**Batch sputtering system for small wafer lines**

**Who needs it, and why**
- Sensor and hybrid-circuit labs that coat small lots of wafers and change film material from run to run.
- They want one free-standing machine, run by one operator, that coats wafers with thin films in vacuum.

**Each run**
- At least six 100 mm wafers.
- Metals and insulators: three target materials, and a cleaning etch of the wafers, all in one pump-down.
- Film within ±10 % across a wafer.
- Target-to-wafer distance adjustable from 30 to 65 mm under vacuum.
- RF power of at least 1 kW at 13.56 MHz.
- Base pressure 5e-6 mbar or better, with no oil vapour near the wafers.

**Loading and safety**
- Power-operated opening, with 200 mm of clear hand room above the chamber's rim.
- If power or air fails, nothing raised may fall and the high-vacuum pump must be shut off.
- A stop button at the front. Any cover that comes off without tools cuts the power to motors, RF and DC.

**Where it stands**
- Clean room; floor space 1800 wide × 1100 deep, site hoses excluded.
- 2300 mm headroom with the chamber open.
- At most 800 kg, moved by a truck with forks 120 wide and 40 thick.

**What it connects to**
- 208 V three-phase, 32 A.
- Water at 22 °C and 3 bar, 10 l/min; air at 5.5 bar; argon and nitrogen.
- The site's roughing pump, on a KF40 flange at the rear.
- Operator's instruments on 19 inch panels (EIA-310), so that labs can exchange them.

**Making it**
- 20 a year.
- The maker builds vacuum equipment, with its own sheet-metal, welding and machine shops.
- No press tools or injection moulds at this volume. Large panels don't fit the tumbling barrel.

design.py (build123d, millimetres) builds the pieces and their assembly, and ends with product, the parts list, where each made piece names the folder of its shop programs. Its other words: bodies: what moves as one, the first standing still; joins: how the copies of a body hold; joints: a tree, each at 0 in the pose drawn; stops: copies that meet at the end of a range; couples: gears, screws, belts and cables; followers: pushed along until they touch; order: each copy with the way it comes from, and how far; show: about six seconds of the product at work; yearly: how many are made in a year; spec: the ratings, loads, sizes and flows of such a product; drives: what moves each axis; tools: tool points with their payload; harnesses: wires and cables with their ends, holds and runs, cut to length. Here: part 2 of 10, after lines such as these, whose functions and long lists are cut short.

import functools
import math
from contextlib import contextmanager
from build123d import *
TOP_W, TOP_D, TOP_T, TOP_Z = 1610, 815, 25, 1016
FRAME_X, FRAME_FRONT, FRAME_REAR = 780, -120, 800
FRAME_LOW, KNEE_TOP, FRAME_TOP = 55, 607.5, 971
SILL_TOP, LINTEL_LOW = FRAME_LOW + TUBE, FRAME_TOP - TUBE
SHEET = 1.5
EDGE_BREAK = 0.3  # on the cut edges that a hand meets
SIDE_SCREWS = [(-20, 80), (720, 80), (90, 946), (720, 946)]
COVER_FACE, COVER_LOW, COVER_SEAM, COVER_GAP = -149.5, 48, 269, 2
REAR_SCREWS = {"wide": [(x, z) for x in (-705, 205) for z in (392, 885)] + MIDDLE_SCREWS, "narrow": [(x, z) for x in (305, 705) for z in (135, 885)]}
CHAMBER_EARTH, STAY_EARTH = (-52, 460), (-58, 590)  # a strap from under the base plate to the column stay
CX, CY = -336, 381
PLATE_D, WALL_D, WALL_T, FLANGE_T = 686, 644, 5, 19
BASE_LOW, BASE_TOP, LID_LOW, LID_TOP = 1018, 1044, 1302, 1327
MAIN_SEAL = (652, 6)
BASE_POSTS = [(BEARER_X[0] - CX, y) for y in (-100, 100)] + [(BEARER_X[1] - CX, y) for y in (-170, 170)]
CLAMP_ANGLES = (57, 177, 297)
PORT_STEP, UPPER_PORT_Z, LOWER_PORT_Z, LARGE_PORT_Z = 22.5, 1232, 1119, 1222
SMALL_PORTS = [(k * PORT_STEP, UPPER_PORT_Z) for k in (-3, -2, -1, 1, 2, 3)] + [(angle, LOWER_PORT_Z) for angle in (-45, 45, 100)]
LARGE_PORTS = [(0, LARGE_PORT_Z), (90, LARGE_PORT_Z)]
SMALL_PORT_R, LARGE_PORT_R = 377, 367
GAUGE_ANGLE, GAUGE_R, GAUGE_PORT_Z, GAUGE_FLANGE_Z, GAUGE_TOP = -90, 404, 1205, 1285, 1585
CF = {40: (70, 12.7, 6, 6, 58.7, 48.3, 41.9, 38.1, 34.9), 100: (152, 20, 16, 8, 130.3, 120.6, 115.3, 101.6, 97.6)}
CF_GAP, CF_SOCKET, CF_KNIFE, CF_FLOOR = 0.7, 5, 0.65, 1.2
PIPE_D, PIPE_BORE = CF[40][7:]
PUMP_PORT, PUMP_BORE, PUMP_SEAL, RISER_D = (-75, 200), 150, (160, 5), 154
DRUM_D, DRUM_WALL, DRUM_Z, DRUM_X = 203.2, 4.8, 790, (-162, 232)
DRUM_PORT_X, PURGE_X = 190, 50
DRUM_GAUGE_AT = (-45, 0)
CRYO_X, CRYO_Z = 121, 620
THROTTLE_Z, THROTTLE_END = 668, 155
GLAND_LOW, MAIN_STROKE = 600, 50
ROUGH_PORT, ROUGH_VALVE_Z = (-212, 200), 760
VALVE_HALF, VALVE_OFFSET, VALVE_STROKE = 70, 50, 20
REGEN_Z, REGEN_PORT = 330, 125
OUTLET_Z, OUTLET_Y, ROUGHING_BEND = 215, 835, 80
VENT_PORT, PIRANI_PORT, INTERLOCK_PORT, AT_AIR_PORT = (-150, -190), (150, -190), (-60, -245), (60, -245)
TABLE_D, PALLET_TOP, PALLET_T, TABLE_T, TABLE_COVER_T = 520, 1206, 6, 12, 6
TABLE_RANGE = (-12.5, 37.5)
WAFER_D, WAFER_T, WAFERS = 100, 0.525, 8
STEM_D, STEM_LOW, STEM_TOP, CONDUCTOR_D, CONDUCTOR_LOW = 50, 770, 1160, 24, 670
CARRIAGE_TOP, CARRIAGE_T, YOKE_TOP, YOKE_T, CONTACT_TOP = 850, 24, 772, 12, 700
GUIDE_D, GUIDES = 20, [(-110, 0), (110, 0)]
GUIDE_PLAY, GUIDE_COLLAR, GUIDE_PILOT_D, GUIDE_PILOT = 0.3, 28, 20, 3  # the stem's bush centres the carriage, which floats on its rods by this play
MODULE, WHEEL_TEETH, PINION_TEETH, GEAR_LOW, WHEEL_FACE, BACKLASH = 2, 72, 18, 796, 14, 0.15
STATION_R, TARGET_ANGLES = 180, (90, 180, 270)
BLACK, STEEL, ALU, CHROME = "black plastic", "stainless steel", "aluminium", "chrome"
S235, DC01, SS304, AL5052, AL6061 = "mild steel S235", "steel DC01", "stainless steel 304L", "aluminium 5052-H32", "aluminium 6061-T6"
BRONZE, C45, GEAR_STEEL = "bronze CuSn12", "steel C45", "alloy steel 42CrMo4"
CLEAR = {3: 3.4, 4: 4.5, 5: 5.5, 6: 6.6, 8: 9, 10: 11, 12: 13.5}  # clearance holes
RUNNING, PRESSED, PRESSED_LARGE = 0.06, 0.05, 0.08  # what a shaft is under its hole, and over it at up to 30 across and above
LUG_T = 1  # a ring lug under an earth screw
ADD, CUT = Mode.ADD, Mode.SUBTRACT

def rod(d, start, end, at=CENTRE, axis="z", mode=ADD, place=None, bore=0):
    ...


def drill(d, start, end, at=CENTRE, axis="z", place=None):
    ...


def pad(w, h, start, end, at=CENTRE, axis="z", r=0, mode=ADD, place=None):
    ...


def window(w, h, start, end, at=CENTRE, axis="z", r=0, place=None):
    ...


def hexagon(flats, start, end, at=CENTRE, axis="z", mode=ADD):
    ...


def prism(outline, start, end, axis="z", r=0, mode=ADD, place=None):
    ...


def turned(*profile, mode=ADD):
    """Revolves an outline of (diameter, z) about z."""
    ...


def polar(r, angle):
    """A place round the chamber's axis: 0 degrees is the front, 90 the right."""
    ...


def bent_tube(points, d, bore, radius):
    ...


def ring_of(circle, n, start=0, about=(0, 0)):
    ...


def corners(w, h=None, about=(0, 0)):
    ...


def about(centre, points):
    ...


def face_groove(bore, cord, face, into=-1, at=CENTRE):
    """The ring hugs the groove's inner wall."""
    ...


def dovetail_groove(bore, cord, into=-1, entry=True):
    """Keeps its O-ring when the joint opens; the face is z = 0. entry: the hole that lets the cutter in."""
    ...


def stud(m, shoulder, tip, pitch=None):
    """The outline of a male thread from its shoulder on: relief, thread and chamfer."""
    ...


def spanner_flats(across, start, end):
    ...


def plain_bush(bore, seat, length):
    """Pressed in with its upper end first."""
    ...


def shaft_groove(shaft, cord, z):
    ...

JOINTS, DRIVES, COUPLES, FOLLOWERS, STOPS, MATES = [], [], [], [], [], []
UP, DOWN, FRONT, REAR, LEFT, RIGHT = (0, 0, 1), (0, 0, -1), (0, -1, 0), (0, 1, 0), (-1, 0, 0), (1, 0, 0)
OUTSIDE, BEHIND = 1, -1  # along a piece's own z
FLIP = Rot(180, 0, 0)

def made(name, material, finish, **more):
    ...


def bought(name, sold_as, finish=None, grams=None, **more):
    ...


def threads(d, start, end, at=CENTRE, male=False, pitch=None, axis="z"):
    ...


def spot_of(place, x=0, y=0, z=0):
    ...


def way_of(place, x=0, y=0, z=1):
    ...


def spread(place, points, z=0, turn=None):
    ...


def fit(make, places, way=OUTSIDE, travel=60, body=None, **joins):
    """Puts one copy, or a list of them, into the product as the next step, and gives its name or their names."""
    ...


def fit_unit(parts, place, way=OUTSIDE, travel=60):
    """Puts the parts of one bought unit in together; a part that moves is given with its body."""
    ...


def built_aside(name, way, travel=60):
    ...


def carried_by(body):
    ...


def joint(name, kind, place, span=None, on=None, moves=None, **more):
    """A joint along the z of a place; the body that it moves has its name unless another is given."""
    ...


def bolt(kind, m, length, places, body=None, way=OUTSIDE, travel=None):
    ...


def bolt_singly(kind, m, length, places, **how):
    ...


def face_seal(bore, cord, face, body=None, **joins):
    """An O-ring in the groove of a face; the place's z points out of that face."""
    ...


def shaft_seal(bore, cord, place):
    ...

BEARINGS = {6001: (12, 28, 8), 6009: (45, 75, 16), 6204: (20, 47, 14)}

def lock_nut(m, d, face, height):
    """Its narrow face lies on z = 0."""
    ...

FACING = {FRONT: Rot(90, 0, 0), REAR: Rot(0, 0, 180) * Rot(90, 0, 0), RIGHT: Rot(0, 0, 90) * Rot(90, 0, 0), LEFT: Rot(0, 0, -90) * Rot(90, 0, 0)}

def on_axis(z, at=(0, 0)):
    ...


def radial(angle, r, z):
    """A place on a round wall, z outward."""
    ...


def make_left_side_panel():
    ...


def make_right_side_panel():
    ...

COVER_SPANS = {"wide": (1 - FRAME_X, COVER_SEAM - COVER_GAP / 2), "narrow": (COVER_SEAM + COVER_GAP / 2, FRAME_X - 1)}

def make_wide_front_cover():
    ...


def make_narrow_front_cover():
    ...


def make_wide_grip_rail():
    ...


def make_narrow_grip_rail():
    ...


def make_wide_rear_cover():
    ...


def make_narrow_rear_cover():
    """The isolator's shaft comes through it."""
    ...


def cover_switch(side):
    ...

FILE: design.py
def close_console():
    limit_switch("wide cover switch", cover_switch(LEFT), "Wide front cover-1")
    limit_switch("narrow cover switch", cover_switch(RIGHT), "Narrow front cover-1")
    fit(make_front_contact_can, on_axis(YOKE_LOW), FRONT, 130)
    bolt("Pan", 4, 12, spread(on_axis(YOKE_LOW), CAN_SCREWS[::2], -SHEET, FLIP), travel=200)
    for make, side, way in ((make_left_side_panel, -1, RIGHT), (make_right_side_panel, 1, LEFT)):
        place = Pos(side * TOP_W / 2, 0, 0) * FACING[way]
        fit(make, place, BEHIND)
        bolt("Pan", 5, 12, spread(place, [(-side * y, z) for y, z in SIDE_SCREWS], 0, FLIP))
    back = Pos(0, FRAME_REAR, 0) * FACING[REAR]
    fit(make_wide_rear_cover, back)
    with built_aside("narrow rear cover", REAR):
        fit(make_isolator_hasp, ISOLATOR_FACE, weld=fit(make_narrow_rear_cover, back))  # spot welds
    for screws in REAR_SCREWS.values():
        bolt("Pan", 5, 12, spread(back, [(-x, z) for x, z in screws], SHEET))
    fit(make_isolator_handle, ISOLATOR_FACE, body="isolator", press="Isolator shaft-1")
    bolt("Pan", 4, 12, ISOLATOR_FACE * Pos(0, 0, 22), "isolator")
    for make, rail, which, magnet in ((make_wide_front_cover, make_wide_grip_rail, "wide", 1), (make_narrow_front_cover, make_narrow_grip_rail, "narrow", 5)):
        x, name = sum(COVER_SPANS[which]) / 2, which + " cover"
        with carried_by(name), built_aside(name, FRONT):
            cover = fit(make, Pos(x, COVER_FACE, COVER_LOW))
            fit(rail, Pos(x, COVER_FACE, KNEE_TOP), weld=cover)
        joint(name, "slide", Pos(x, COVER_FACE, KNEE_TOP) * FACING[FRONT], (0, 300), loose=True, holds_by=[f"Cover magnet-{magnet}", cover])


# ================================================================ chamber
WALL_BORE = WALL_D - 2 * WALL_T
WALL_SOCKET = 10
WALL_PORTS = {40: SMALL_PORTS + [(GAUGE_ANGLE, GAUGE_PORT_Z)], 100: LARGE_PORTS}
WALL_LOW, WALL_TOP = BASE_TOP + FLANGE_T - WALL_SOCKET, LID_LOW - FLANGE_T + WALL_SOCKET
REBATE_D, REBATE_H = PLATE_D - 20, 6
RISER_BOLTS = ring_of(200, 8, 22.5)  # ISO-F160
SEAL_HOUSING_BOLTS = ring_of(108, 4, 45)
SEAL_HOUSING_SEAT, STUB_SOCKET = 62, 20
GAUGE_PORTS = [VENT_PORT, PIRANI_PORT, INTERLOCK_PORT, AT_AIR_PORT]
EYE_BOLTS = ring_of(520, 2, 45)  # for lifting the base plate


def cf_holes(size):
    return ring_of(CF[size][4], CF[size][2], 0 if size == 40 else 180 / CF[size][2])


def cf_disc(size, hole, bore=0):
    """A ConFlat flange with its face on z = 0: the knife edge falls outward at 20 degrees. It is drawn touching the gasket, into which it bites 0.3"""
    d, t, _, _, _, wall, tip, _, _ = CF[size]
    foot = -CF_KNIFE - (wall - tip) / 2 * math.tan(math.radians(20))
    turned((bore, -CF_FLOOR), (tip - 0.6, -CF_FLOOR), (tip, -CF_KNIFE), (wall, foot), (wall, 0), (d - 1, 0), (d, -0.5), (d, 0.5 - t), (d - 1, -t), (bore, -t))
    drill(hole, -t, 0, cf_holes(size))


def cf_flange(size, hole):
    _, t, _, _, _, _, _, tube, bore = CF[size]
    with BuildPart() as p:
        cf_disc(size, hole, bore)
        drill(tube + 0.2, -t, -CF_SOCKET)
    return p.part


@made("CF40 tapped flange", SS304, STEEL)
def make_cf40_tapped_flange():
    return cf_flange(40, 6)


@made("CF40 flange", SS304, STEEL)
def make_cf40_flange():
    return cf_flange(40, 6.7)


@made("CF100 tapped flange", SS304, STEEL)
def make_cf100_tapped_flange():
    return cf_flange(100, 8)


@made("CF40 blank", SS304, STEEL)
def make_cf40_blank():
    with BuildPart() as p:
        cf_disc(40, 6.7)
    return p.part


@made("CF100 blank", SS304, STEEL)
def make_cf100_blank():
    with BuildPart() as p:
        cf_disc(100, 8.4)
    return p.part


@bought("CF40 gasket", "CF40 copper gasket", "copper", 13, material="copper OFHC")
def make_cf40_gasket():
    with BuildPart() as p:
        rod(CF[40][5] - 0.15, -1, 1, bore=37)
    return p.part


@bought("CF100 gasket", "CF100 copper gasket", "copper", 58, material="copper OFHC")
def make_cf100_gasket():
    with BuildPart() as p:
        rod(CF[100][5] - 0.15, -1, 1, bore=101.8)
    return p.part


VIEWPORT = "CF100 zero-length viewport, borosilicate glass"


@bought("Viewport flange", VIEWPORT, STEEL, 1500, material=SS304)
def make_viewport_flange():
    with BuildPart() as p:
        cf_disc(100, 8.4, 89)
        turned((0, -20), (104, -20), (100, -17), (100, -10), (0, -10), mode=CUT)
    return p.part


@bought("Viewport glass", VIEWPORT, "clear", 85, material="glass")
def make_viewport_glass():
    with BuildPart() as p:
        rod(89, -9, -3)
    return p.part


def cf_close(size, face, part, **unit):
    """Gasket, the mating part and its bolts on a tapped flange's face."""
    fit(make_cf40_gasket if size == 40 else make_cf100_gasket, face * Pos(0, 0, CF_GAP / 2), travel=5)
    names = fit_unit(part, face * Pos(0, 0, CF_GAP) * FLIP, BEHIND, **unit)
    cf_bolts(size, face)
    return names


def cf_bolts(size, face, how=bolt):
    how("Hex", CF[size][3], 25 if size == 40 else 40, spread(face, cf_holes(size), CF_GAP + CF[size][1]))


@made("Base plate", SS304, STEEL, threads=threads(10, GUIDE_PILOT, GUIDE_PILOT + 15, GUIDES))
def make_base_plate():
    t = BASE_TOP - BASE_LOW
    with BuildPart() as p:
        turned((SEAL_HOUSING_SEAT, 1), (SEAL_HOUSING_SEAT + 2, 0), (REBATE_D, 0), (REBATE_D, REBATE_H), (PLATE_D, REBATE_H), (PLATE_D, t - 1), (PLATE_D - 2, t), (SEAL_HOUSING_SEAT, t))
        drill(PUMP_BORE, 0, t, [PUMP_PORT])
        drill(10, 0, 17, about(PUMP_PORT, RISER_BOLTS))
        drill(8, 0, 14, SEAL_HOUSING_BOLTS)
        drill(12, 0, 17, BASE_POSTS)
        drill(GUIDE_PILOT_D, 0, GUIDE_PILOT, GUIDES)
        drill(10, GUIDE_PILOT, GUIDE_PILOT + 15, GUIDES)
        drill(PIPE_BORE, 0, t, [ROUGH_PORT])
        drill(PIPE_D + 0.2, 0, STUB_SOCKET, [ROUGH_PORT])
        drill(10, 0, 13, GAUGE_PORTS)  # M10 x 1
        drill(6, 0, t, GAUGE_PORTS)
        drill(10, t - 17, t, EYE_BOLTS)
        drill(5, 0, 13, about((-CX, -CY), [CHAMBER_EARTH]))
    return p.part


@made("Chamber wall", SS304, STEEL)
def make_chamber_wall():
    with BuildPart() as p:
        rod(WALL_D, 0, WALL_TOP - WALL_LOW, bore=WALL_BORE)
        for size, ports in WALL_PORTS.items():
            for angle, z in ports:
                drill(CF[size][7] + 0.2, -20, 1, place=radial(angle, WALL_D / 2, z - WALL_LOW))
    return p.part


@made("Wall flange", SS304, STEEL)
def make_wall_flange():
    """Sealing face on z = 0."""
    with BuildPart() as p:
        turned((WALL_BORE, 0), (PLATE_D - 2, 0), (PLATE_D, -1), (PLATE_D, 1 - FLANGE_T), (PLATE_D - 2, -FLANGE_T), (WALL_D + 0.4, -FLANGE_T), (WALL_D + 0.4, WALL_SOCKET - FLANGE_T), (WALL_BORE, WALL_SOCKET - FLANGE_T))
        dovetail_groove(*MAIN_SEAL, entry=False)
    return p.part


def port_root(size):
    """The radius at which a square-cut port tube is just through the wall all round."""
    return math.floor(math.sqrt((WALL_BORE / 2) ** 2 - (CF[size][7] / 2) ** 2))


PORT_TUBE_L = SMALL_PORT_R - CF_SOCKET - port_root(40)


@made("Small port tube", SS304, STEEL)
def make_small_port_tube():
    with BuildPart() as p:
        rod(PIPE_D, 0, PORT_TUBE_L, bore=PIPE_BORE)
    return p.part


@made("Large port tube", SS304, STEEL)
def make_large_port_tube():
    with BuildPart() as p:
        rod(CF[100][7], 0, LARGE_PORT_R - CF_SOCKET - port_root(100), bore=CF[100][8])
    return p.part


@bought("Gauge elbow", "butt-weld tube elbow 38.1 x 1.6 with tangents, 304L", STEEL, 200, material=SS304)
def make_gauge_elbow():
    reach = GAUGE_R - port_root(40)
    with BuildPart() as p:
        bent_tube([(0, 0, 0), (0, 0, reach), (0, GAUGE_FLANGE_Z - CF_SOCKET - GAUGE_PORT_Z, reach)], PIPE_D, PIPE_BORE, 57)
    return p.part


GUARD_D, GUARD_SEAT, GUARD_LOW = 57, 54, GAUGE_FLANGE_Z + 45


@bought("Ion gauge", "hot-cathode ionisation gauge tube on CF40, 1e-9 to 1e-3 mbar, 25 W", STEEL, 650)
def make_ion_gauge():
    with BuildPart() as p:
        cf_disc(40, 6.7, PIPE_BORE)
        turned((PIPE_BORE, -12), (PIPE_D, -12), (PIPE_D, -200), (26, -200), (26, -222), (0, -222), (0, -196), (PIPE_BORE, -196))
    return p.part


@made("Gauge guard collar", AL6061, ALU)
def make_gauge_guard_collar():
    with BuildPart() as p:
        turned((PIPE_D + 0.2, -22), (70, -22), (70, 0), (GUARD_SEAT + 0.06, 0), (GUARD_SEAT + 0.06, 10.5), (GUARD_SEAT - 1, 12), (PIPE_D + 0.2, 12))
        drill(6, -35, 0, [(0, -11)], "y")
    return p.part


@made("Gauge guard", AL6061, ALU)
def make_gauge_guard():
    with BuildPart() as p:
        rod(GUARD_D, 0, GAUGE_TOP - GUARD_LOW, bore=GUARD_D - 4)
        drill(GUARD_SEAT, 0, 13)
    return p.part


CLAMP_W, CLAMP_H = 24, 60


@made("Wall clamp", SS304, STEEL)
def make_wall_clamp():
    """Hooks under the base plate's rim; its screw presses the wall's flange down. y = 0 is the rim."""
    with BuildPart() as p:
        prism([(-11, 0), (9, 0), (9, REBATE_H), (-0.5, REBATE_H), (-0.5, CLAMP_H - 12), (16, CLAMP_H - 12), (16, CLAMP_H), (-11, CLAMP_H)], -CLAMP_W / 2, CLAMP_W / 2, "x")
        drill(6, CLAMP_H - 12, CLAMP_H, [(0, 8)])
    return p.part


EARTH_PADS = [Pos(*CHAMBER_EARTH, BASE_LOW) * FLIP, Pos(*STAY_EARTH, FRAME_TOP) * FLIP]


def fit_base_plate():
    with built_aside("base plate", UP, 220):
        plate = fit(make_base_plate, on_axis(BASE_LOW))
        stub = fit(make_roughing_stub, on_axis(ROUGH_JOINT_Z + CF_SOCKET, ROUGH_PORT), DOWN, weld=plate)
        fit(make_cf40_flange, on_axis(ROUGH_JOINT_Z, ROUGH_PORT) * FLIP, weld=stub)
    bolt("Hex", 12, 110, spread(on_axis(LINTEL_LOW), BASE_POSTS, 0, FLIP))
    bolt("Pan", 5, 12, [place * Pos(0, 0, LUG_T) for place in EARTH_PADS], way=[(0, 0, -120), (0, 400, 0)])


def fit_chamber():
    axis, faces = on_axis(0), {40: [], 100: []}
    gauge_face = on_axis(GAUGE_FLANGE_Z, polar(GAUGE_R, GAUGE_ANGLE))
    with built_aside("chamber wall", UP, 300):
        wall = fit(make_chamber_wall, on_axis(WALL_LOW))
        rims = [on_axis(BASE_TOP) * FLIP, on_axis(LID_LOW)]
        flanges = fit(make_wall_flange, rims, weld=wall)
        for size, ports, r, tube, flange in ((40, SMALL_PORTS, SMALL_PORT_R, make_small_port_tube, make_cf40_tapped_flange), (100, LARGE_PORTS, LARGE_PORT_R, make_large_port_tube, make_cf100_tapped_flange)):
            for angle, z in ports:
                neck = fit(tube, axis * radial(angle, port_root(size), z), weld=wall)
                faces[size].append(axis * radial(angle, r, z))
                name = fit(flange, faces[size][-1], weld=neck)
                if size == 100 or angle == 2 * PORT_STEP:
                    MATES.append([name, f"CF{size} flange", spot_of(faces[size][-1]), way_of(faces[size][-1])])
        elbow = fit(make_gauge_elbow, axis * radial(GAUGE_ANGLE, port_root(40), GAUGE_PORT_Z), weld=wall)
        MATES.append([fit(make_cf40_tapped_flange, gauge_face, weld=elbow), "CF40 flange", spot_of(gauge_face), list(UP)])
        for rim, flange in zip(rims, flanges):
            face_seal(*MAIN_SEAL, rim, snap=flange)
    for angle in CLAMP_ANGLES:
        place = on_axis(BASE_LOW) * Rot(0, 0, angle) * Pos(0, -PLATE_D / 2, 0)
        fit(make_wall_clamp, place, way_of(place, 0, -1, 0), 25)
        bolt("Hex", 6, 16, place * Pos(0, 8, BASE_TOP + FLANGE_T + 16 - BASE_LOW))
    for face in faces[40]:
        cf_close(40, face, [make_cf40_blank])
    cf_close(100, faces[100][0], [make_viewport_flange, make_viewport_glass])
    cf_close(100, faces[100][1], [make_cf100_blank])
    cf_close(40, gauge_face, [make_ion_gauge])
    guard = gauge_face * Pos(0, 0, GUARD_LOW - GAUGE_FLANGE_Z)
    collar = fit(make_gauge_guard_collar, guard, travel=220)
    bolt("Set", 6, 12, guard * radial(0, PIPE_D / 2 + 12, -11))
    fit(make_gauge_guard, guard, travel=200, press=collar)


# ================================================================ pumping
DRUM_BORE = DRUM_D - 2 * DRUM_WALL
DRUM_PORT_R, DRUM_END_T = 135, 5
PURGE_BOSS_D, PURGE_BOSS_L, PURGE_R = 25, 16, 111
ISO_T, ISO_SOCKET, ISO_WEB = 16, 8, 3.9
CRYO_BOLTS = ring_of(260, 12, 15)  # ISO-F200
MAIN_CYLINDER_BOLTS, MAIN_CYLINDER_PAD, GLAND_FLANGE_T = ring_of(70, 4, 45), 90, 14  # ISO 5210 F07
MAIN_CYLINDER_W, MAIN_CYLINDER_L, MAIN_CYLINDER_PORTS, MAIN_PORT_REACH = 108, 200, {"shut": -30, "open": -185}, 70
VALVE_SWITCH_AT, VALVE_SWITCH_L = (28, -170), 12  # beside the piston of the shut valve
VALVE_BOLTS = corners(50)
ROUGH_JOINT_Z = ROUGH_VALVE_Z + VALVE_HALF + CF_GAP
MANIFOLD_TOP = ROUGH_VALVE_Z - VALVE_HALF - CF_GAP
REGEN_X = CRYO_X - REGEN_PORT - CF_GAP - VALVE_HALF
BRANCH_L = REGEN_X - VALVE_HALF - CF_GAP - ROUGH_PORT[0]
MANIFOLD_AT = (ROUGH_PORT[0], ROUGH_PORT[1] - VALVE_OFFSET)
BELLOWS_D, BELLOWS_BORE, BELLOWS_L = PIPE_D, 27, 100
BELLOWS_TOP = MANIFOLD_TOP - CF_SOCKET
VANE_SCREWS, ACTUATOR_BOLTS = [(0, -40), (0, 40)], ring_of(44, 2)
GLAND_D, GLAND_L, GLAND_SEALS, GLAND_BUSH_L, MAIN_STEM_D = 54, 124, (68, 80), 22, 16
SPINDLE_D, THROTTLE_BOSS_D, THROTTLE_SEALS = 10, 24, (-12, -22)
VENT_VALVE = on_axis(BASE_LOW, VENT_PORT) * FLIP * Rot(0, 0, 90)
PURGE_VALVE = on_axis(DRUM_Z, (PURGE_X, PUMP_PORT[1] + PURGE_R)) * FACING[REAR] * Rot(0, 0, 180)
VALVE_SWITCH = on_axis(GLAND_LOW, PUMP_PORT) * Pos(VALVE_SWITCH_AT[0], MAIN_CYLINDER_W / 2, VALVE_SWITCH_AT[1]) * FACING[REAR]
DRUM_GAUGE = on_axis(DRUM_Z, (DRUM_X[1] + DRUM_END_T, PUMP_PORT[1])) * FACING[RIGHT] * Pos(*DRUM_GAUGE_AT)
ROUGHING_VALVE = on_axis(ROUGH_VALVE_Z, ROUGH_PORT) * FACING[REAR]
REGEN_VALVE = on_axis(REGEN_Z, (REGEN_X, PUMP_PORT[1])) * FACING[REAR] * Rot(0, 0, 90)


@made("Valve drum", SS304, STEEL)
def make_valve_drum():
    """Lies along x; x = 0 is under the chamber's axis."""
    with BuildPart() as p:
        rod(DRUM_D, *DRUM_X, axis="x", bore=DRUM_BORE)
        drill(RISER_D + 0.3, 0, DRUM_D, [(PUMP_PORT[0], 0)])
        drill(RISER_D + 0.3, -DRUM_D, 0, [(CRYO_X, 0)])
        drill(GLAND_D + 0.2, -DRUM_D, 0, [(PUMP_PORT[0], 0)])
        drill(PIPE_D + 0.2, 0, DRUM_D, [(DRUM_PORT_X, 0)], "y")
        drill(PURGE_BOSS_D + 0.2, 0, DRUM_D, [(PURGE_X, 0)], "y")
    return p.part


@made("Drum end", SS304, STEEL)
def make_drum_end():
    with BuildPart() as p:
        turned((0, -DRUM_END_T), (DRUM_BORE - 0.3, -DRUM_END_T), (DRUM_BORE - 0.3, 0), (DRUM_D, 0), (DRUM_D, DRUM_END_T), (0, DRUM_END_T))
    return p.part


@made("Drum gauge end", SS304, STEEL)
def make_drum_gauge_end():
    """Carries the gauge that watches the pump while it is regenerated."""
    with BuildPart() as p:
        add(make_drum_end())
        drill(10, -DRUM_END_T, DRUM_END_T, [DRUM_GAUGE_AT])  # M10 x 1
    return p.part


@made("Purge boss", SS304, STEEL)
def make_purge_boss():
    """Nitrogen comes in here to warm the pump, and leaves by the pump's relief valve."""
    with BuildPart() as p:
        rod(PURGE_BOSS_D, -PURGE_BOSS_L, 0, bore=10)  # M10 x 1
    return p.part


def coped_tube(length):
    """Stands on the drum's bore; z = 0 is the drum's axis."""
    with BuildPart() as p:
        rod(RISER_D, 0, length, bore=PUMP_BORE)
        drill(DRUM_BORE, -RISER_D, RISER_D, axis="x")
    return p.part


@made("Riser", SS304, STEEL)
def make_riser():
    return coped_tube(BASE_LOW - ISO_SOCKET - DRUM_Z)


@made("Pump neck", SS304, STEEL)
def make_pump_neck():
    with BuildPart() as p:
        add(coped_tube(DRUM_Z - CRYO_Z - ISO_SOCKET))
        drill(THROTTLE_BOSS_D + 0.2, -RISER_D, RISER_D, [(0, DRUM_Z - THROTTLE_Z)], "y")
    return p.part

def iso_disc(d):
    turned((PUMP_BORE, 0), (d, 0), (d, -ISO_T), (RISER_D + 0.3, -ISO_T), (RISER_D + 0.3, -ISO_SOCKET), (PUMP_BORE, -ISO_SOCKET))


@made("Riser flange", SS304, STEEL)
def make_riser_flange():
    with BuildPart() as p:
        iso_disc(225)
        face_groove(*PUMP_SEAL, 0)
        drill(CLEAR[10], -ISO_T, 0, RISER_BOLTS)
    return p.part


@made("Pump flange", SS304, STEEL)
def make_pump_flange():
    with BuildPart() as p:
        iso_disc(285)  # ISO-F200
        drill(213, -4.5, 0)
        drill(10, -ISO_T, 0, CRYO_BOLTS)
    return p.part


@bought("ISO200 centring ring", "ISO200 centring ring with FKM O-ring and outer ring", ALU, 140)
def make_iso200_centring_ring():
    half = ISO_WEB / 2
    with BuildPart() as p:
        turned((208, -half - 2), (212.7, -half - 2), (212.7, -half), (232, -half), (232, half), (212.7, half), (212.7, half + 2), (208, half + 2))
    return p.part


@made("Valve gland", SS304, STEEL)
def make_valve_gland():
    """Guides and seals the main valve's stem, and carries its cylinder"""
    bore, seat = MAIN_STEM_D + 0.3, GLAND_L - GLAND_BUSH_L
    with BuildPart() as p:
        turned((24, 0), (MAIN_CYLINDER_PAD, 0), (MAIN_CYLINDER_PAD, GLAND_FLANGE_T), (GLAND_D, GLAND_FLANGE_T), (GLAND_D, GLAND_L - 1), (GLAND_D - 2, GLAND_L), (23, GLAND_L), (22, GLAND_L - 1), (22, seat), (bore, seat), (bore, 62), (24, 62))
        for z in GLAND_SEALS:
            shaft_groove(MAIN_STEM_D, 3, z)
        drill(CLEAR[8], 0, GLAND_FLANGE_T, MAIN_CYLINDER_BOLTS)
    return p.part


@made("Gland bush", BRONZE, "bronze")
def make_gland_bush():
    return plain_bush(MAIN_STEM_D, 22, GLAND_BUSH_L)


@made("Main poppet", SS304, STEEL, threads=threads(12, 0, 17))
def make_main_poppet():
    """Its cylinder pulls it onto the base plate's upper face with 4.7 kN: 2.1 kN squeeze the ring, and the rest holds against the pump's purge gas.
    Without air the cylinder's spring seats it with 0.6 kN, and a vented chamber adds 2.1 kN"""
    with BuildPart() as p:
        turned((0, 0), (180, 0), (180, 10), (60, 10), (60, 22), (56, 24), (0, 24))
        dovetail_groove(*PUMP_SEAL, 1)
        drill(12, 0, 17)
    return p.part


MAIN_STEM_L = BASE_TOP - GLAND_LOW - 6
MAIN_STEM_FLATS, MAIN_STEM_VENT = (13, MAIN_STEM_L - 16, MAIN_STEM_L - 4), MAIN_STEM_L - 10


@made("Main valve stem", SS304, STEEL, threads=threads(12, MAIN_STEM_L + 3, MAIN_STEM_L + 16, male=True))
def make_main_valve_stem():
    """Two small holes vent the poppet's blind thread"""
    d, tip = MAIN_STEM_D - RUNNING, MAIN_STEM_L + 16
    with BuildPart() as p:
        turned((0, 0), (14, 0), (d, 3), (d, MAIN_STEM_L), *stud(12, MAIN_STEM_L, tip), (0, tip))
        drill(10, 0, 20)
        spanner_flats(*MAIN_STEM_FLATS)
        drill(3, MAIN_STEM_VENT, tip)
        drill(3, -d, d, [(0, MAIN_STEM_VENT)], "x")
    return p.part


MAIN_CYLINDER = "valve air cylinder 100 x 50, double acting with a 600 to 900 N spring that retracts it without air, rod 20, flange ISO 5210 F07, with speed throttles and a valve-shut reed switch 24 V 1 A"


@bought("Main cylinder case", MAIN_CYLINDER, ALU, 3900, threads=threads(8, 0, -14, MAIN_CYLINDER_BOLTS))
def make_main_cylinder_case():
    """Its switch makes only while the main valve is shut: it tells the sequencer, and the vent valve is fed through it"""
    with BuildPart() as p:
        rod(MAIN_CYLINDER_PAD, -15, 0)
        pad(MAIN_CYLINDER_W, MAIN_CYLINDER_W, -MAIN_CYLINDER_L, -15, r=12)
        drill(20.1, 40 - MAIN_CYLINDER_L, 0)
        pad(16, 32, MAIN_CYLINDER_W / 2, MAIN_CYLINDER_W / 2 + VALVE_SWITCH_L, [VALVE_SWITCH_AT], "y", r=2)  # valve-shut switch
        drill(8, -14, 0, MAIN_CYLINDER_BOLTS)
        rod(13, -MAIN_PORT_REACH, -54, [(0, z) for z in MAIN_CYLINDER_PORTS.values()], "x")  # push-in fittings for 6 mm hose
    return p.part


@bought("Main cylinder rod", MAIN_CYLINDER, CHROME, 415, threads=threads(10, 6, 22, male=True))
def make_main_cylinder_rod():
    with BuildPart() as p:
        turned((0, 42 - MAIN_CYLINDER_L), (20, 42 - MAIN_CYLINDER_L), (20, 6), (10, 6), (10, 22), (0, 22))
    return p.part


@made("Throttle boss", SS304, STEEL)
def make_throttle_boss():
    """z = 0 is the actuator's seat, which shuts the spindle's clip in"""
    length = THROTTLE_END - PUMP_BORE / 2
    with BuildPart() as p:
        turned((SPINDLE_D, -1.3), (18, -1.3), (18, 0), (56, 0), (56, -10), (THROTTLE_BOSS_D, -10), (THROTTLE_BOSS_D, -length), (SPINDLE_D, -length))
        for z in THROTTLE_SEALS:
            shaft_groove(SPINDLE_D, 2.5, z)
        drill(5, -10, 0, ACTUATOR_BOLTS)
    return p.part


@made("Throttle end boss", SS304, STEEL)
def make_throttle_end_boss():
    with BuildPart() as p:
        rod(THROTTLE_BOSS_D, 0, 22)
        turned((0, 0), (SPINDLE_D, 0), (SPINDLE_D, 14), (0, 17), mode=CUT)
    return p.part


SPINDLE_ENDS, VANE_FLAT, TONGUE = (-PUMP_BORE / 2 - 12, THROTTLE_END + 12), PUMP_BORE - 1, (5, 9.5)


@made("Throttle spindle", SS304, CHROME)
def make_throttle_spindle():
    """A flat toward +y takes the vane, a tongue the actuator; hard chrome keeps it from galling"""
    d, (low, top), clip = SPINDLE_D - RUNNING, SPINDLE_ENDS, THROTTLE_END - 1.2
    with BuildPart() as p:
        turned((0, low), (8.5, low), (d, low + 2), (d, clip), (8, clip), (8, clip + 1.05), (d, clip + 1.05), (d, top), (0, top))
        window(d, d, -VANE_FLAT / 2, VANE_FLAT / 2, [(0, 1 + d / 2)])
        drill(3, -d, 1, VANE_SCREWS, "y")
        window(d, 3, top - TONGUE[1], top, [(0, side * (TONGUE[0] + 3) / 2) for side in (-1, 1)])
    return p.part


@bought("Spindle clip", "DIN6799 8")
def make_spindle_clip():
    with BuildPart() as p:
        rod(16, 0, 1, bore=8)
        window(6.5, 8, 0, 1, [(0, -4)])
    return p.part


@made("Throttle vane", SS304, STEEL)
def make_throttle_vane():
    with BuildPart() as p:
        rod(PUMP_BORE - 4, 0, 2)
        drill(CLEAR[3], 0, 2, VANE_SCREWS)
    return p.part


ROTARY_ACTUATOR = "vane rotary air actuator, spring return, 90 degrees, 2 N m"


@bought("Throttle actuator case", ROTARY_ACTUATOR, ALU, 330)
def make_throttle_actuator_case():
    with BuildPart() as p:
        rod(56, 0, 42)
        drill(16.1, 0, 36)
        drill(CLEAR[5], 0, 32, ACTUATOR_BOLTS)
        drill(9.5, 32, 42, ACTUATOR_BOLTS)
        rod(11, 26, 42, [(0, 28)], "y")  # push-in fitting for 6 mm hose
    return p.part


@bought("Throttle actuator rotor", ROTARY_ACTUATOR, STEEL, 50)
def make_throttle_actuator_rotor():
    with BuildPart() as p:
        rod(16, 2.5, 36)
        window(10.1, TONGUE[0], 2.5, 13)
    return p.part


CRYOPUMP = "cryopump, ISO-F200 inlet, 1500 l/s of air, two-stage cold head 150 W"
CRYO = on_axis(CRYO_Z - ISO_WEB, (CRYO_X, PUMP_PORT[1]))
HELIUM_COUPLINGS, COLD_MOTOR_Z = [(-28, -380), (-28, -435)], -415


@bought("Cryopump vessel", CRYOPUMP, STEEL, 13500, material=SS304)
def make_cryopump_vessel():
    """Inlet face on z = 0; the CF40 side port serves regeneration."""
    port = Pos(-REGEN_PORT, 0, REGEN_Z - CRYO_Z + ISO_WEB) * Rot(0, -90, 0)
    with BuildPart() as p:
        turned((213, 0), (285, 0), (285, -ISO_T), (206, -ISO_T), (206, -230), (180, -250), (90, -250), (90, -330), (130, -330), (130, -345), (0, -345), (0, -328), (86, -328), (86, -247), (178, -247), (200, -229), (200, -4.5), (213, -4.5))
        drill(CLEAR[10], -ISO_T, 0, CRYO_BOLTS)
        rod(PIPE_D, 39 - REGEN_PORT, -12, place=port)
        add(port * make_cf40_blank())
        drill(PIPE_BORE, 30 - REGEN_PORT, 0, place=port)
        rod(13, -80, -43, [(0, -290)], "y")  # relief valve, for the gas that a warm pump gives off
        hexagon(22, -110, -80, [(0, -290)], "y")
        turned((0, -328), (50, -328), (50, -226), (186, -226), (186, -40), (182, -40), (182, -222), (28, -222), (28, -70), (0, -70))  # cold finger, radiation shield and cones
        for z in range(-70, -190, -30):
            turned((0, z), (70, z), (130, z - 20), (130, z - 22), (70, z - 2), (0, z - 2))
    return p.part


@bought("Cryopump cold head", CRYOPUMP, "#55595c paint", 7000)
def make_cryopump_cold_head():
    with BuildPart() as p:
        pad(120, 120, -470, -345, r=20)
        rod(100, -150, -60, [(0, COLD_MOTOR_Z)], "y")  # displacer motor
        rod(22, 55, 100, HELIUM_COUPLINGS, "x")
    return p.part


@made("Roughing stub", SS304, STEEL)
def make_roughing_stub():
    with BuildPart() as p:
        rod(PIPE_D, 0, BASE_LOW + STUB_SOCKET - ROUGH_JOINT_Z - CF_SOCKET, bore=PIPE_BORE)
    return p.part


VALVE_W, VALVE_SEAT, VALVE_TOP, BONNET_T, POPPET_H = 64, -19, 36, 14, 16
VALVE_BORE, VALVE_THROAT, VALVE_PORT, POPPET_SEAL, BONNET_SEAL = 52, 32, 30, (37, 3), (55, 2.5)
POPPET_GROOVE = (POPPET_SEAL[0] + 1.4, POPPET_SEAL[1])  # stretches the ring under the groove's inner lip, so that the rush of air doesn't lift it out


@made("Line valve body", SS304, STEEL)
def make_line_valve_body():
    """In-line poppet valve, its stem along z: the inlet lies over the seat, the outlet under it."""
    half = VALVE_W / 2
    with BuildPart() as p:
        pad(VALVE_W, VALVE_W, -VALVE_OFFSET - 26, VALVE_TOP, r=3)
        drill(VALVE_BORE, VALVE_SEAT, VALVE_TOP)
        drill(VALVE_THROAT, -VALVE_OFFSET - 18, VALVE_SEAT)
        drill(VALVE_PORT, 0, half, axis="y")
        drill(PIPE_D + 0.2, half - 3, half, axis="y")
        drill(VALVE_PORT, -half, 0, [(0, -VALVE_OFFSET)], "y")
        drill(PIPE_D + 0.2, -half, 3 - half, [(0, -VALVE_OFFSET)], "y")
        drill(5, VALVE_TOP - 14, VALVE_TOP, VALVE_BOLTS)
    return p.part


@made("Line valve neck", SS304, STEEL)
def make_line_valve_neck():
    with BuildPart() as p:
        rod(PIPE_D, VALVE_W / 2 - 3 - VALVE_HALF, -CF_SOCKET, bore=PIPE_BORE)
    return p.part


@made("Line valve bonnet", SS304, STEEL)
def make_line_valve_bonnet():
    with BuildPart() as p:
        pad(VALVE_W, VALVE_W, 0, BONNET_T, r=3)
        turned((0, 0), (VALVE_BORE - 0.1, 0), (VALVE_BORE - 0.1, -2.5), (VALVE_BORE - 1.1, -3), (0, -3))
        drill(12.2, -3, BONNET_T)
        shaft_groove(12, 2.5, BONNET_T / 2)
        face_groove(*BONNET_SEAL, 0, 1)
        drill(CLEAR[5], 0, BONNET_T, VALVE_BOLTS)
    return p.part


@made("Line valve poppet", SS304, STEEL)
def make_line_valve_poppet():
    with BuildPart() as p:
        turned((0, 0), (50.5, 0), (50.5, 8), (24, 8), (20, POPPET_H), (0, POPPET_H))
        dovetail_groove(*POPPET_GROOVE, 1)
        drill(6, POPPET_H - 10, POPPET_H)
    return p.part


LINE_CYLINDER = "valve air cylinder 50 x 20, spring extended with 450 N, long stainless rod"  # 1 bar under the poppet lifts with 126 N


@bought("Line cylinder case", LINE_CYLINDER, ALU, 520)
def make_line_cylinder_case():
    with BuildPart() as p:
        pad(VALVE_W, VALVE_W, 0, 56, r=7)
        drill(12.1, 0, 51)
        drill(CLEAR[5], 0, 56, VALVE_BOLTS)
        rod(11, VALVE_W / 2, 46, [(0, 10)], "x")  # push-in fitting for 6 mm hose
    return p.part


LINE_ROD_END = VALVE_SEAT + POPPET_H - VALVE_TOP - BONNET_T


@bought("Line cylinder rod", LINE_CYLINDER, STEEL, 100, threads=threads(6, LINE_ROD_END, LINE_ROD_END - 8, male=True))
def make_line_cylinder_rod():
    with BuildPart() as p:
        turned((0, 30), (12, 30), (12, LINE_ROD_END), (6, LINE_ROD_END), (6, LINE_ROD_END - 8), (0, LINE_ROD_END - 8))
    return p.part


@made("Roughing bellows", SS304, STEEL)
def make_roughing_bellows():
    """Gives 3 each way, so that the ring of pipes through drum, pump and both line valves closes without strain. Its folds are not drawn"""
    with BuildPart() as p:
        rod(BELLOWS_D, 0, BELLOWS_L, bore=BELLOWS_BORE)
    return p.part


@made("Roughing line", SS304, STEEL)
def make_roughing_line():
    """From the bellows under the roughing valve down and out through the utility panel; z = 0 is the outlet's axis."""
    with BuildPart() as p:
        bent_tube([(0, 0, BELLOWS_TOP - BELLOWS_L - OUTLET_Z), (0, 0, 0), (0, OUTLET_Y - 10 - CY - MANIFOLD_AT[1], 0)], PIPE_D, PIPE_BORE, ROUGHING_BEND)
        drill(VALVE_PORT, 0, PIPE_D, [(0, REGEN_Z - OUTLET_Z)], "x")
    return p.part


@made("Regeneration branch", SS304, STEEL)
def make_regeneration_branch():
    with BuildPart() as p:
        rod(PIPE_D, 6, BRANCH_L - CF_SOCKET, bore=PIPE_BORE)
        drill(PIPE_D + 0.1, -PIPE_D, PIPE_D, axis="x")
    return p.part


@made("KF40 flange", SS304, STEEL)
def make_kf40_flange():
    slope, c = math.tan(math.radians(15)), EDGE_BREAK
    back = -3 - (55 - 44) / 2 * slope
    with BuildPart() as p:
        turned((41.2, -c), (41.2 + 2 * c, 0), (55 - 2 * c, 0), (55, -c), (55, c - 3), (55 - 2 * c, -3 - c * slope), (44, back), (44, -18),
               (PIPE_D + 0.2, -18), (PIPE_D + 0.2, -10), (PIPE_BORE, -10), (PIPE_BORE, -2.5 - c), (PIPE_BORE + 2 * c, -2.5), (41.2, -2.5))
    return p.part


@bought("Vent valve", "vacuum solenoid vent valve, normally shut, 24 V 7 W, M10 x 1 with FKM seal", STEEL, 260, threads=threads(10, 0, -10, male=True, pitch=1))
def make_vent_valve():
    with BuildPart() as p:
        turned((0, -10), (10, -10), (10, 0), (20, 0), (20, 40), (36, 40), (36, 85), (0, 85))
        hexagon(24, 0, 10)
        rod(11, 0, 30, [(0, 32)], "y")
        drill(4, -10, 20)
    return p.part


@bought("Roughing gauge", "convection gauge tube, 1e-3 to 1000 mbar, M10 x 1 with FKM seal", "#35569a plastic", 120, threads=threads(10, 0, -10, male=True, pitch=1))
def make_roughing_gauge():
    with BuildPart() as p:
        turned((0, -10), (10, -10), (10, 0), (13, 0), (13, 35), (38, 35), (38, 90), (0, 90))
        hexagon(19, 0, 8)
        drill(5, -10, 40)
    return p.part


def pressure_switch(diaphragm):
    with BuildPart() as p:
        turned((0, -10), (10, -10), (10, 0), (16, 0), (16, 14), (diaphragm, 18), (diaphragm, 30), (28, 30), (28, 62), (0, 62))
        hexagon(19, 0, 8)
        drill(4, -10, 20)
    return p.part


@bought("Vacuum switch", "vacuum interlock switch, two poles, makes below 10 mbar, 24 V 1 A, M10 x 1 with FKM seal", STEEL, 110, threads=threads(10, 0, -10, male=True, pitch=1))
def make_vacuum_switch():
    """Lets RF and DC on only under vacuum."""
    return pressure_switch(40)


@bought("Atmosphere switch", "differential pressure switch, makes within 5 mbar of the room, 24 V 1 A, M10 x 1 with FKM seal", STEEL, 160, threads=threads(10, 0, -10, male=True, pitch=1))
def make_atmosphere_switch():
    """Ends the venting and frees the hoist: by then the air holds the top plate down with 170 N at most."""
    return pressure_switch(56)


def line_valve(name, place, way, travel):
    """place: z along the stem, y toward the inlet. Gives the faces of inlet and outlet."""
    faces = [place * Pos(0, VALVE_HALF, 0) * Rot(-90, 0, 0), place * Pos(0, -VALVE_HALF, -VALVE_OFFSET) * Rot(90, 0, 0)]
    bonnet, seat = place * Pos(0, 0, VALVE_TOP), place * Pos(0, 0, VALVE_SEAT)
    with built_aside(name, way, travel):
        body = fit(make_line_valve_body, place)
        for face in faces:
            fit(make_cf40_tapped_flange, face, weld=fit(make_line_valve_neck, face, weld=body))
        with built_aside(name + " bonnet", way_of(place), 70):
            fit(make_line_valve_bonnet, bonnet)
            shaft_seal(12, 2.5, bonnet * Pos(0, 0, BONNET_T / 2))
            face_seal(*BONNET_SEAL, bonnet * FLIP)
            cylinder = fit_unit([make_line_cylinder_case, (make_line_cylinder_rod, name)], bonnet * Pos(0, 0, BONNET_T), travel=80)
            face_seal(*POPPET_SEAL, seat * FLIP, name, snap=fit(make_line_valve_poppet, seat, BEHIND, body=name))
        bolt("Cap", 5, 80, spread(bonnet, VALVE_BOLTS, BONNET_T + 56))
        fit(make_cf40_gasket, [face * Pos(0, 0, CF_GAP / 2) for face in faces], travel=5)
    joint(name, "slide", seat, (0, VALVE_STROKE))
    DRIVES.append({"joint": name, "by": cylinder, "rated": 450, "peak": 560, "speed": 60})  # 50 bore at 5.5 bar, less the spring
    return faces


def fit_pumping():
    drum, neck_at = on_axis(DRUM_Z, (0, PUMP_PORT[1])), (CRYO_X, PUMP_PORT[1])
    riser_face, pump_face, gland = on_axis(BASE_LOW, PUMP_PORT), on_axis(CRYO_Z, neck_at) * FLIP, on_axis(GLAND_LOW, PUMP_PORT)
    vane, port = on_axis(THROTTLE_Z, neck_at), drum * Pos(DRUM_PORT_X, DRUM_PORT_R, 0) * FACING[REAR]
    actuator = vane * Pos(0, THROTTLE_END, 0) * FACING[REAR]
    with built_aside("valve drum", [(0, 0, -110), (0, 500, 0)]):
        shell = fit(make_valve_drum, drum)
        fit(make_riser_flange, riser_face, weld=fit(make_riser, on_axis(DRUM_Z, PUMP_PORT), weld=shell))
        neck = fit(make_pump_neck, on_axis(DRUM_Z, neck_at) * FLIP, weld=shell)
        fit(make_throttle_boss, actuator, weld=neck)
        fit(make_throttle_end_boss, vane * Pos(0, -PUMP_BORE / 2, 0) * FACING[FRONT], weld=neck)
        MATES.append([fit(make_pump_flange, pump_face, weld=neck), "ISO-F200 flange", spot_of(pump_face), way_of(pump_face)])
        guide = fit(make_valve_gland, gland, DOWN, weld=shell)
        MATES.append([fit(make_cf40_tapped_flange, port, weld=fit(make_line_valve_neck, port, weld=shell)), "CF40 flange", spot_of(port), way_of(port)])
        fit(make_purge_boss, PURGE_VALVE, weld=shell)
        for make, x, way in zip((make_drum_end, make_drum_gauge_end), DRUM_X, (LEFT, RIGHT)):
            fit(make, drum * Pos(x, 0, 0) * FACING[way], weld=shell)
        cf_close(40, port, [make_cf40_blank])
        for z in GLAND_SEALS:
            shaft_seal(MAIN_STEM_D, 3, gland * Pos(0, 0, z))
        fit(make_gland_bush, gland * Pos(0, 0, GLAND_L) * FLIP, UP, 320, press=guide)
        for z in THROTTLE_SEALS:
            shaft_seal(SPINDLE_D, 2.5, actuator * Pos(0, 0, z))
        with carried_by("throttle"):
            flat = vane * Rot(0, 180, 0)
            with built_aside("throttle spindle", REAR, 260):
                spindle = fit(make_throttle_spindle, vane * Rot(-90, 0, 0))
                fit(make_spindle_clip, actuator * Pos(0, 0, -1.18), UP, 20, snap=spindle)
            fit(make_throttle_vane, flat * Pos(0, 0, 1))
            bolt("Pan", 3, 8, spread(flat, VANE_SCREWS, 3), travel=60)
        turner = fit_unit([make_throttle_actuator_case, (make_throttle_actuator_rotor, "throttle")], actuator)
        bolt("Cap", 5, 40, spread(actuator, ACTUATOR_BOLTS, 32))
        face_seal(*PUMP_SEAL, riser_face)
    for x, y in RISER_BOLTS:
        bolt("Hex", 10, 30, riser_face * Pos(x, y, -ISO_T) * FLIP, way=[(0, 0, -90), (0, math.copysign(30, y), 0), (0, 0, -30)])
    cylinder = fit_unit([make_main_cylinder_case, (make_main_cylinder_rod, "main valve")], gland, DOWN)
    for x, y in MAIN_CYLINDER_BOLTS:
        bolt("Cap", 8, 25, gland * Pos(x, y, GLAND_FLANGE_T), way=[(0, 0, 26), (0, math.copysign(150, y), 0)])
    with carried_by("main valve"), built_aside("main poppet", UP, 460):
        poppet = fit(make_main_poppet, on_axis(BASE_TOP, PUMP_PORT))
        face_seal(*PUMP_SEAL, on_axis(BASE_TOP, PUMP_PORT) * FLIP, snap=poppet)
        fit(make_main_valve_stem, on_axis(BASE_TOP - MAIN_STEM_L, PUMP_PORT), DOWN)
    joint("main valve", "slide", gland, (0, MAIN_STROKE))
    joint("throttle", "hinge", actuator, (0, 90))
    DRIVES.append({"joint": "main valve", "by": cylinder, "rated": 3400, "peak": 3700, "speed": 50})  # 100 bore at 5.5 bar, opening against its spring; it shuts with 4700
    DRIVES.append({"joint": "throttle", "by": turner, "rated": 2, "peak": 2.2, "speed": 90})
    faces = line_valve("roughing valve", ROUGHING_VALVE, DOWN, 20)
    cf_bolts(40, faces[0], bolt_singly)
    branch, outlet = on_axis(REGEN_Z, MANIFOLD_AT) * Rot(0, 90, 0), Pos(CX + MANIFOLD_AT[0], OUTLET_Y, OUTLET_Z) * FACING[REAR]
    with built_aside("cryopump", [(0, 0, -10), (0, 500, 0)]):
        fit_unit([make_cryopump_vessel, make_cryopump_cold_head], CRYO)
        fit(make_iso200_centring_ring, pump_face * Pos(0, 0, ISO_WEB / 2), UP, 10)
        regen = line_valve("regeneration valve", REGEN_VALVE, LEFT, 20)
        cf_bolts(40, regen[0], bolt_singly)
        with built_aside("roughing line", LEFT, 20):
            line = fit(make_roughing_line, on_axis(OUTLET_Z, MANIFOLD_AT))
            bellows = fit(make_roughing_bellows, on_axis(BELLOWS_TOP - BELLOWS_L, MANIFOLD_AT), weld=line)
            fit(make_cf40_flange, on_axis(MANIFOLD_TOP, MANIFOLD_AT), weld=bellows)
            fit(make_cf40_flange, branch * Pos(0, 0, BRANCH_L), weld=fit(make_regeneration_branch, branch, weld=line))
            MATES.append([fit(make_kf40_flange, outlet, weld=line), "KF40 flange", spot_of(outlet), way_of(outlet)])
        cf_bolts(40, regen[1], bolt_singly)
    bolt_singly("Hex", 10, 30, spread(pump_face, CRYO_BOLTS, ISO_WEB + ISO_T))
    cf_bolts(40, faces[1], bolt_singly)
    fit(make_vent_valve, VENT_VALVE, travel=120)
    fit(make_vacuum_switch, on_axis(BASE_LOW, INTERLOCK_PORT) * FLIP, travel=120)
    fit(make_atmosphere_switch, on_axis(BASE_LOW, AT_AIR_PORT) * FLIP, travel=120)
    fit(make_roughing_gauge, on_axis(BASE_LOW, PIRANI_PORT) * FLIP, travel=120)
    fit(make_vent_valve, PURGE_VALVE)
    fit(make_roughing_gauge, DRUM_GAUGE)


# ================================================================ table: all of it
TABLE_TOP = PALLET_TOP - PALLET_T
TABLE_LOW = TABLE_TOP - TABLE_T - TABLE_COVER_T
CARRIAGE_LOW, YOKE_LOW = CARRIAGE_TOP - CARRIAGE_T, YOKE_TOP - YOKE_T
TABLE_BOLTS, TABLE_SHIELD_SCREWS = ring_of(72, 4, 45), ring_of(108, 4, 45)
TABLE_MOTOR_BOLTS, LIFT_MOTOR_BOLTS, LIFT_NUT_BOLTS = ring_of(70, 4, 45), corners(47.1), ring_of(32, 3, 90)
STEM_BORE, INSULATOR_T, SHIELD_GAP, SHIELD_T = 36, 10, 3, 3
WAFER_POCKETS, POCKET_DEPTH = ring_of(2 * STATION_R, WAFERS), 0.5
HOUSING_L, HOUSING_SEALS = 80, (-11, -24)
UNION_SCREWS, FINGER_SCREWS, GROUND_RING_SCREWS = ring_of(44, 2, 90), ring_of(44, 2), ring_of(67, 3)
STEM_BUSH_D, STEM_BUSH_L, STEM_SEAT, STEM_SPIGOT, CUP_T = 58, 45, BEARINGS[6009][0], 44, 12
HOUSING_SEAL, CUP_SEAL, WATER_SEAL = (70, 4), (55, 2.5), (37, 3)
CUP_BORE, WEEP_D, WEEP_CIRCLE, WEEP_DEPTH = 92, 2.5, 50, 1
CONDUCTOR_BORE, CONDUCTOR_END, FEED_SEAT = 14, 20, 7
DRIVE_PINS, PALLET_PIN, BEARING_CAP_SCREWS, BEARING_CAP_T = ring_of(71, 2), [(0, 100)], ring_of(88, 3, 30), 6
INDEX_HOLES, SENSOR_GAP = ring_of(118, 4, 215), 1.5
CARRIAGE_HALF, YOKE_HALF, LIFT_SENSOR_Y, STRAP_T = 132, 140, -30, 4
LIFT_SENSOR_Z = (CARRIAGE_LOW + TABLE_RANGE[0] + 2, CARRIAGE_TOP + TABLE_RANGE[1] - 2)
STRAP_SCREWS = [(-8, YOKE_T / 2), (8, YOKE_T / 2)]
CAN_X, CAN_HALF, CAN_H, CAN_SLOT = (-92, 42), 69, 180, 18
CAN_SCREWS = corners(90, 2 * CAN_HALF + 22, (sum(CAN_X) / 2, 0))


@made("Table seal housing", SS304, STEEL)
def make_table_seal_housing():
    bore, spigot, seat = STEM_D + 0.3, SEAL_HOUSING_SEAT - RUNNING, STEM_BUSH_L - HOUSING_L
    with BuildPart() as p:
        turned((bore, 2), (bore + 2, 4), (spigot - 1, 4), (spigot, 3.5), (spigot, 0), (130, 0), (130, -15), (76, -15), (76, -HOUSING_L), (STEM_BUSH_D, -HOUSING_L), (STEM_BUSH_D, seat), (bore, seat))
        face_groove(*HOUSING_SEAL, 0)
        for z in HOUSING_SEALS:
            shaft_groove(STEM_D, 4, z)
        drill(CLEAR[8], -15, 0, SEAL_HOUSING_BOLTS)
        drill(4, -HOUSING_L, 10 - HOUSING_L, GROUND_RING_SCREWS)
    return p.part


@made("Stem bush", BRONZE, "bronze")
def make_stem_bush():
    return plain_bush(STEM_D, STEM_BUSH_D, STEM_BUSH_L)


@bought("Ground finger ring", "silvered spring-finger earthing ring for a 50 mm shaft", "brass", 110)
def make_ground_finger_ring():
    """Two return the table's RF current: one from the base plate to the turning stem, one from the stem to the carriage and its tuner."""
    with BuildPart() as p:
        turned((STEM_D, 0), (76, 0), (76, -4), (58, -4), (58, -14), (STEM_D, -14))
        drill(CLEAR[4], -4, 0, GROUND_RING_SCREWS)
    return p.part


STEM_SHOULDER = CARRIAGE_TOP - STEM_TOP
STEM_SEATS = [(STEM_D - RUNNING, STEM_SHOULDER + 3, -CUP_T), (STEM_SEAT + 0.01, STEM_SHOULDER - BEARINGS[6009][2], STEM_SHOULDER)]
STEM_FLAT = (STEM_SEAT - 2, GEAR_LOW + 15 - STEM_TOP, GEAR_LOW + 27 - STEM_TOP)


@made("Ground stem", SS304, STEEL)
def make_ground_stem():
    """z = 0 is the floor of its cup. From the top: seal land, bearing seat, wheel seat with a flat, and M45 x 1.5 for the lock nut."""
    ((d, land, _), (bearing_seat, hub, seat)), wheel_seat, low = STEM_SEATS, STEM_SEAT - 0.02, STEM_LOW - STEM_TOP
    with BuildPart() as p:
        turned((STEM_BORE, 0), (STEM_SPIGOT - 0.1, 0), (STEM_SPIGOT - 0.1, -CUP_T), (d, -CUP_T), (d, land), (STEM_D - 1.5, seat), (bearing_seat, seat), (bearing_seat, hub),
               (wheel_seat, hub), (wheel_seat, low + 1), (STEM_SEAT - 2, low), (STEM_BORE, low))
        window(10, 20, *STEM_FLAT[1:], [(STEM_FLAT[0] / 2 + 5, 0)])
    return p.part


CUP_RIM = TABLE_LOW - SHIELD_GAP - SHIELD_T - STEM_TOP


@made("Stem cup", SS304, STEEL)
def make_stem_cup():
    """Holds the table's insulator, and carries the shield on its rim."""
    with BuildPart() as p:
        turned((STEM_SPIGOT, 0), (CUP_BORE, 0), (CUP_BORE, CUP_RIM), (125, CUP_RIM), (125, -CUP_T), (STEM_SPIGOT, -CUP_T))
        face_groove(*CUP_SEAL, 0)
        drill(3, CUP_RIM - 9, CUP_RIM, TABLE_SHIELD_SCREWS)
        drill(2.5, -CUP_T, CUP_RIM, TABLE_SHIELD_SCREWS)  # vents the threads
        drill(5.2, -6, 0, DRIVE_PINS)
    return p.part


@bought("Stem lock nut", "bearing lock nut KMK9 with locking insert, M45 x 1.5", "blackened steel", 110, threads=threads(STEM_SEAT, 0, 10, pitch=1.5))
def make_stem_lock_nut():
    return lock_nut(STEM_SEAT, 65, 56, 10)


@made("Table insulator", "PTFE", "white plastic")
def make_table_insulator():
    with BuildPart() as p:
        turned((CONDUCTOR_D + 0.2, INSULATOR_T), (CUP_BORE - 0.4, INSULATOR_T), (CUP_BORE - 0.4, 0), (STEM_BORE - 0.2, 0), (STEM_BORE - 0.2, -29), (STEM_BORE - 2.2, -30), (CONDUCTOR_D + 0.2, -30))
        drill(5, 0, INSULATOR_T, DRIVE_PINS)
    return p.part


@made("Drive pin", "PEEK", "#c9b99a plastic")
def make_drive_pin():
    """Turns the live stem with the earthed one, through the insulator."""
    with BuildPart() as p:
        turned((0, -5), (4, -5), (5.08, -4), (5.08, INSULATOR_T + 4), (4, INSULATOR_T + 5), (0, INSULATOR_T + 5))
    return p.part
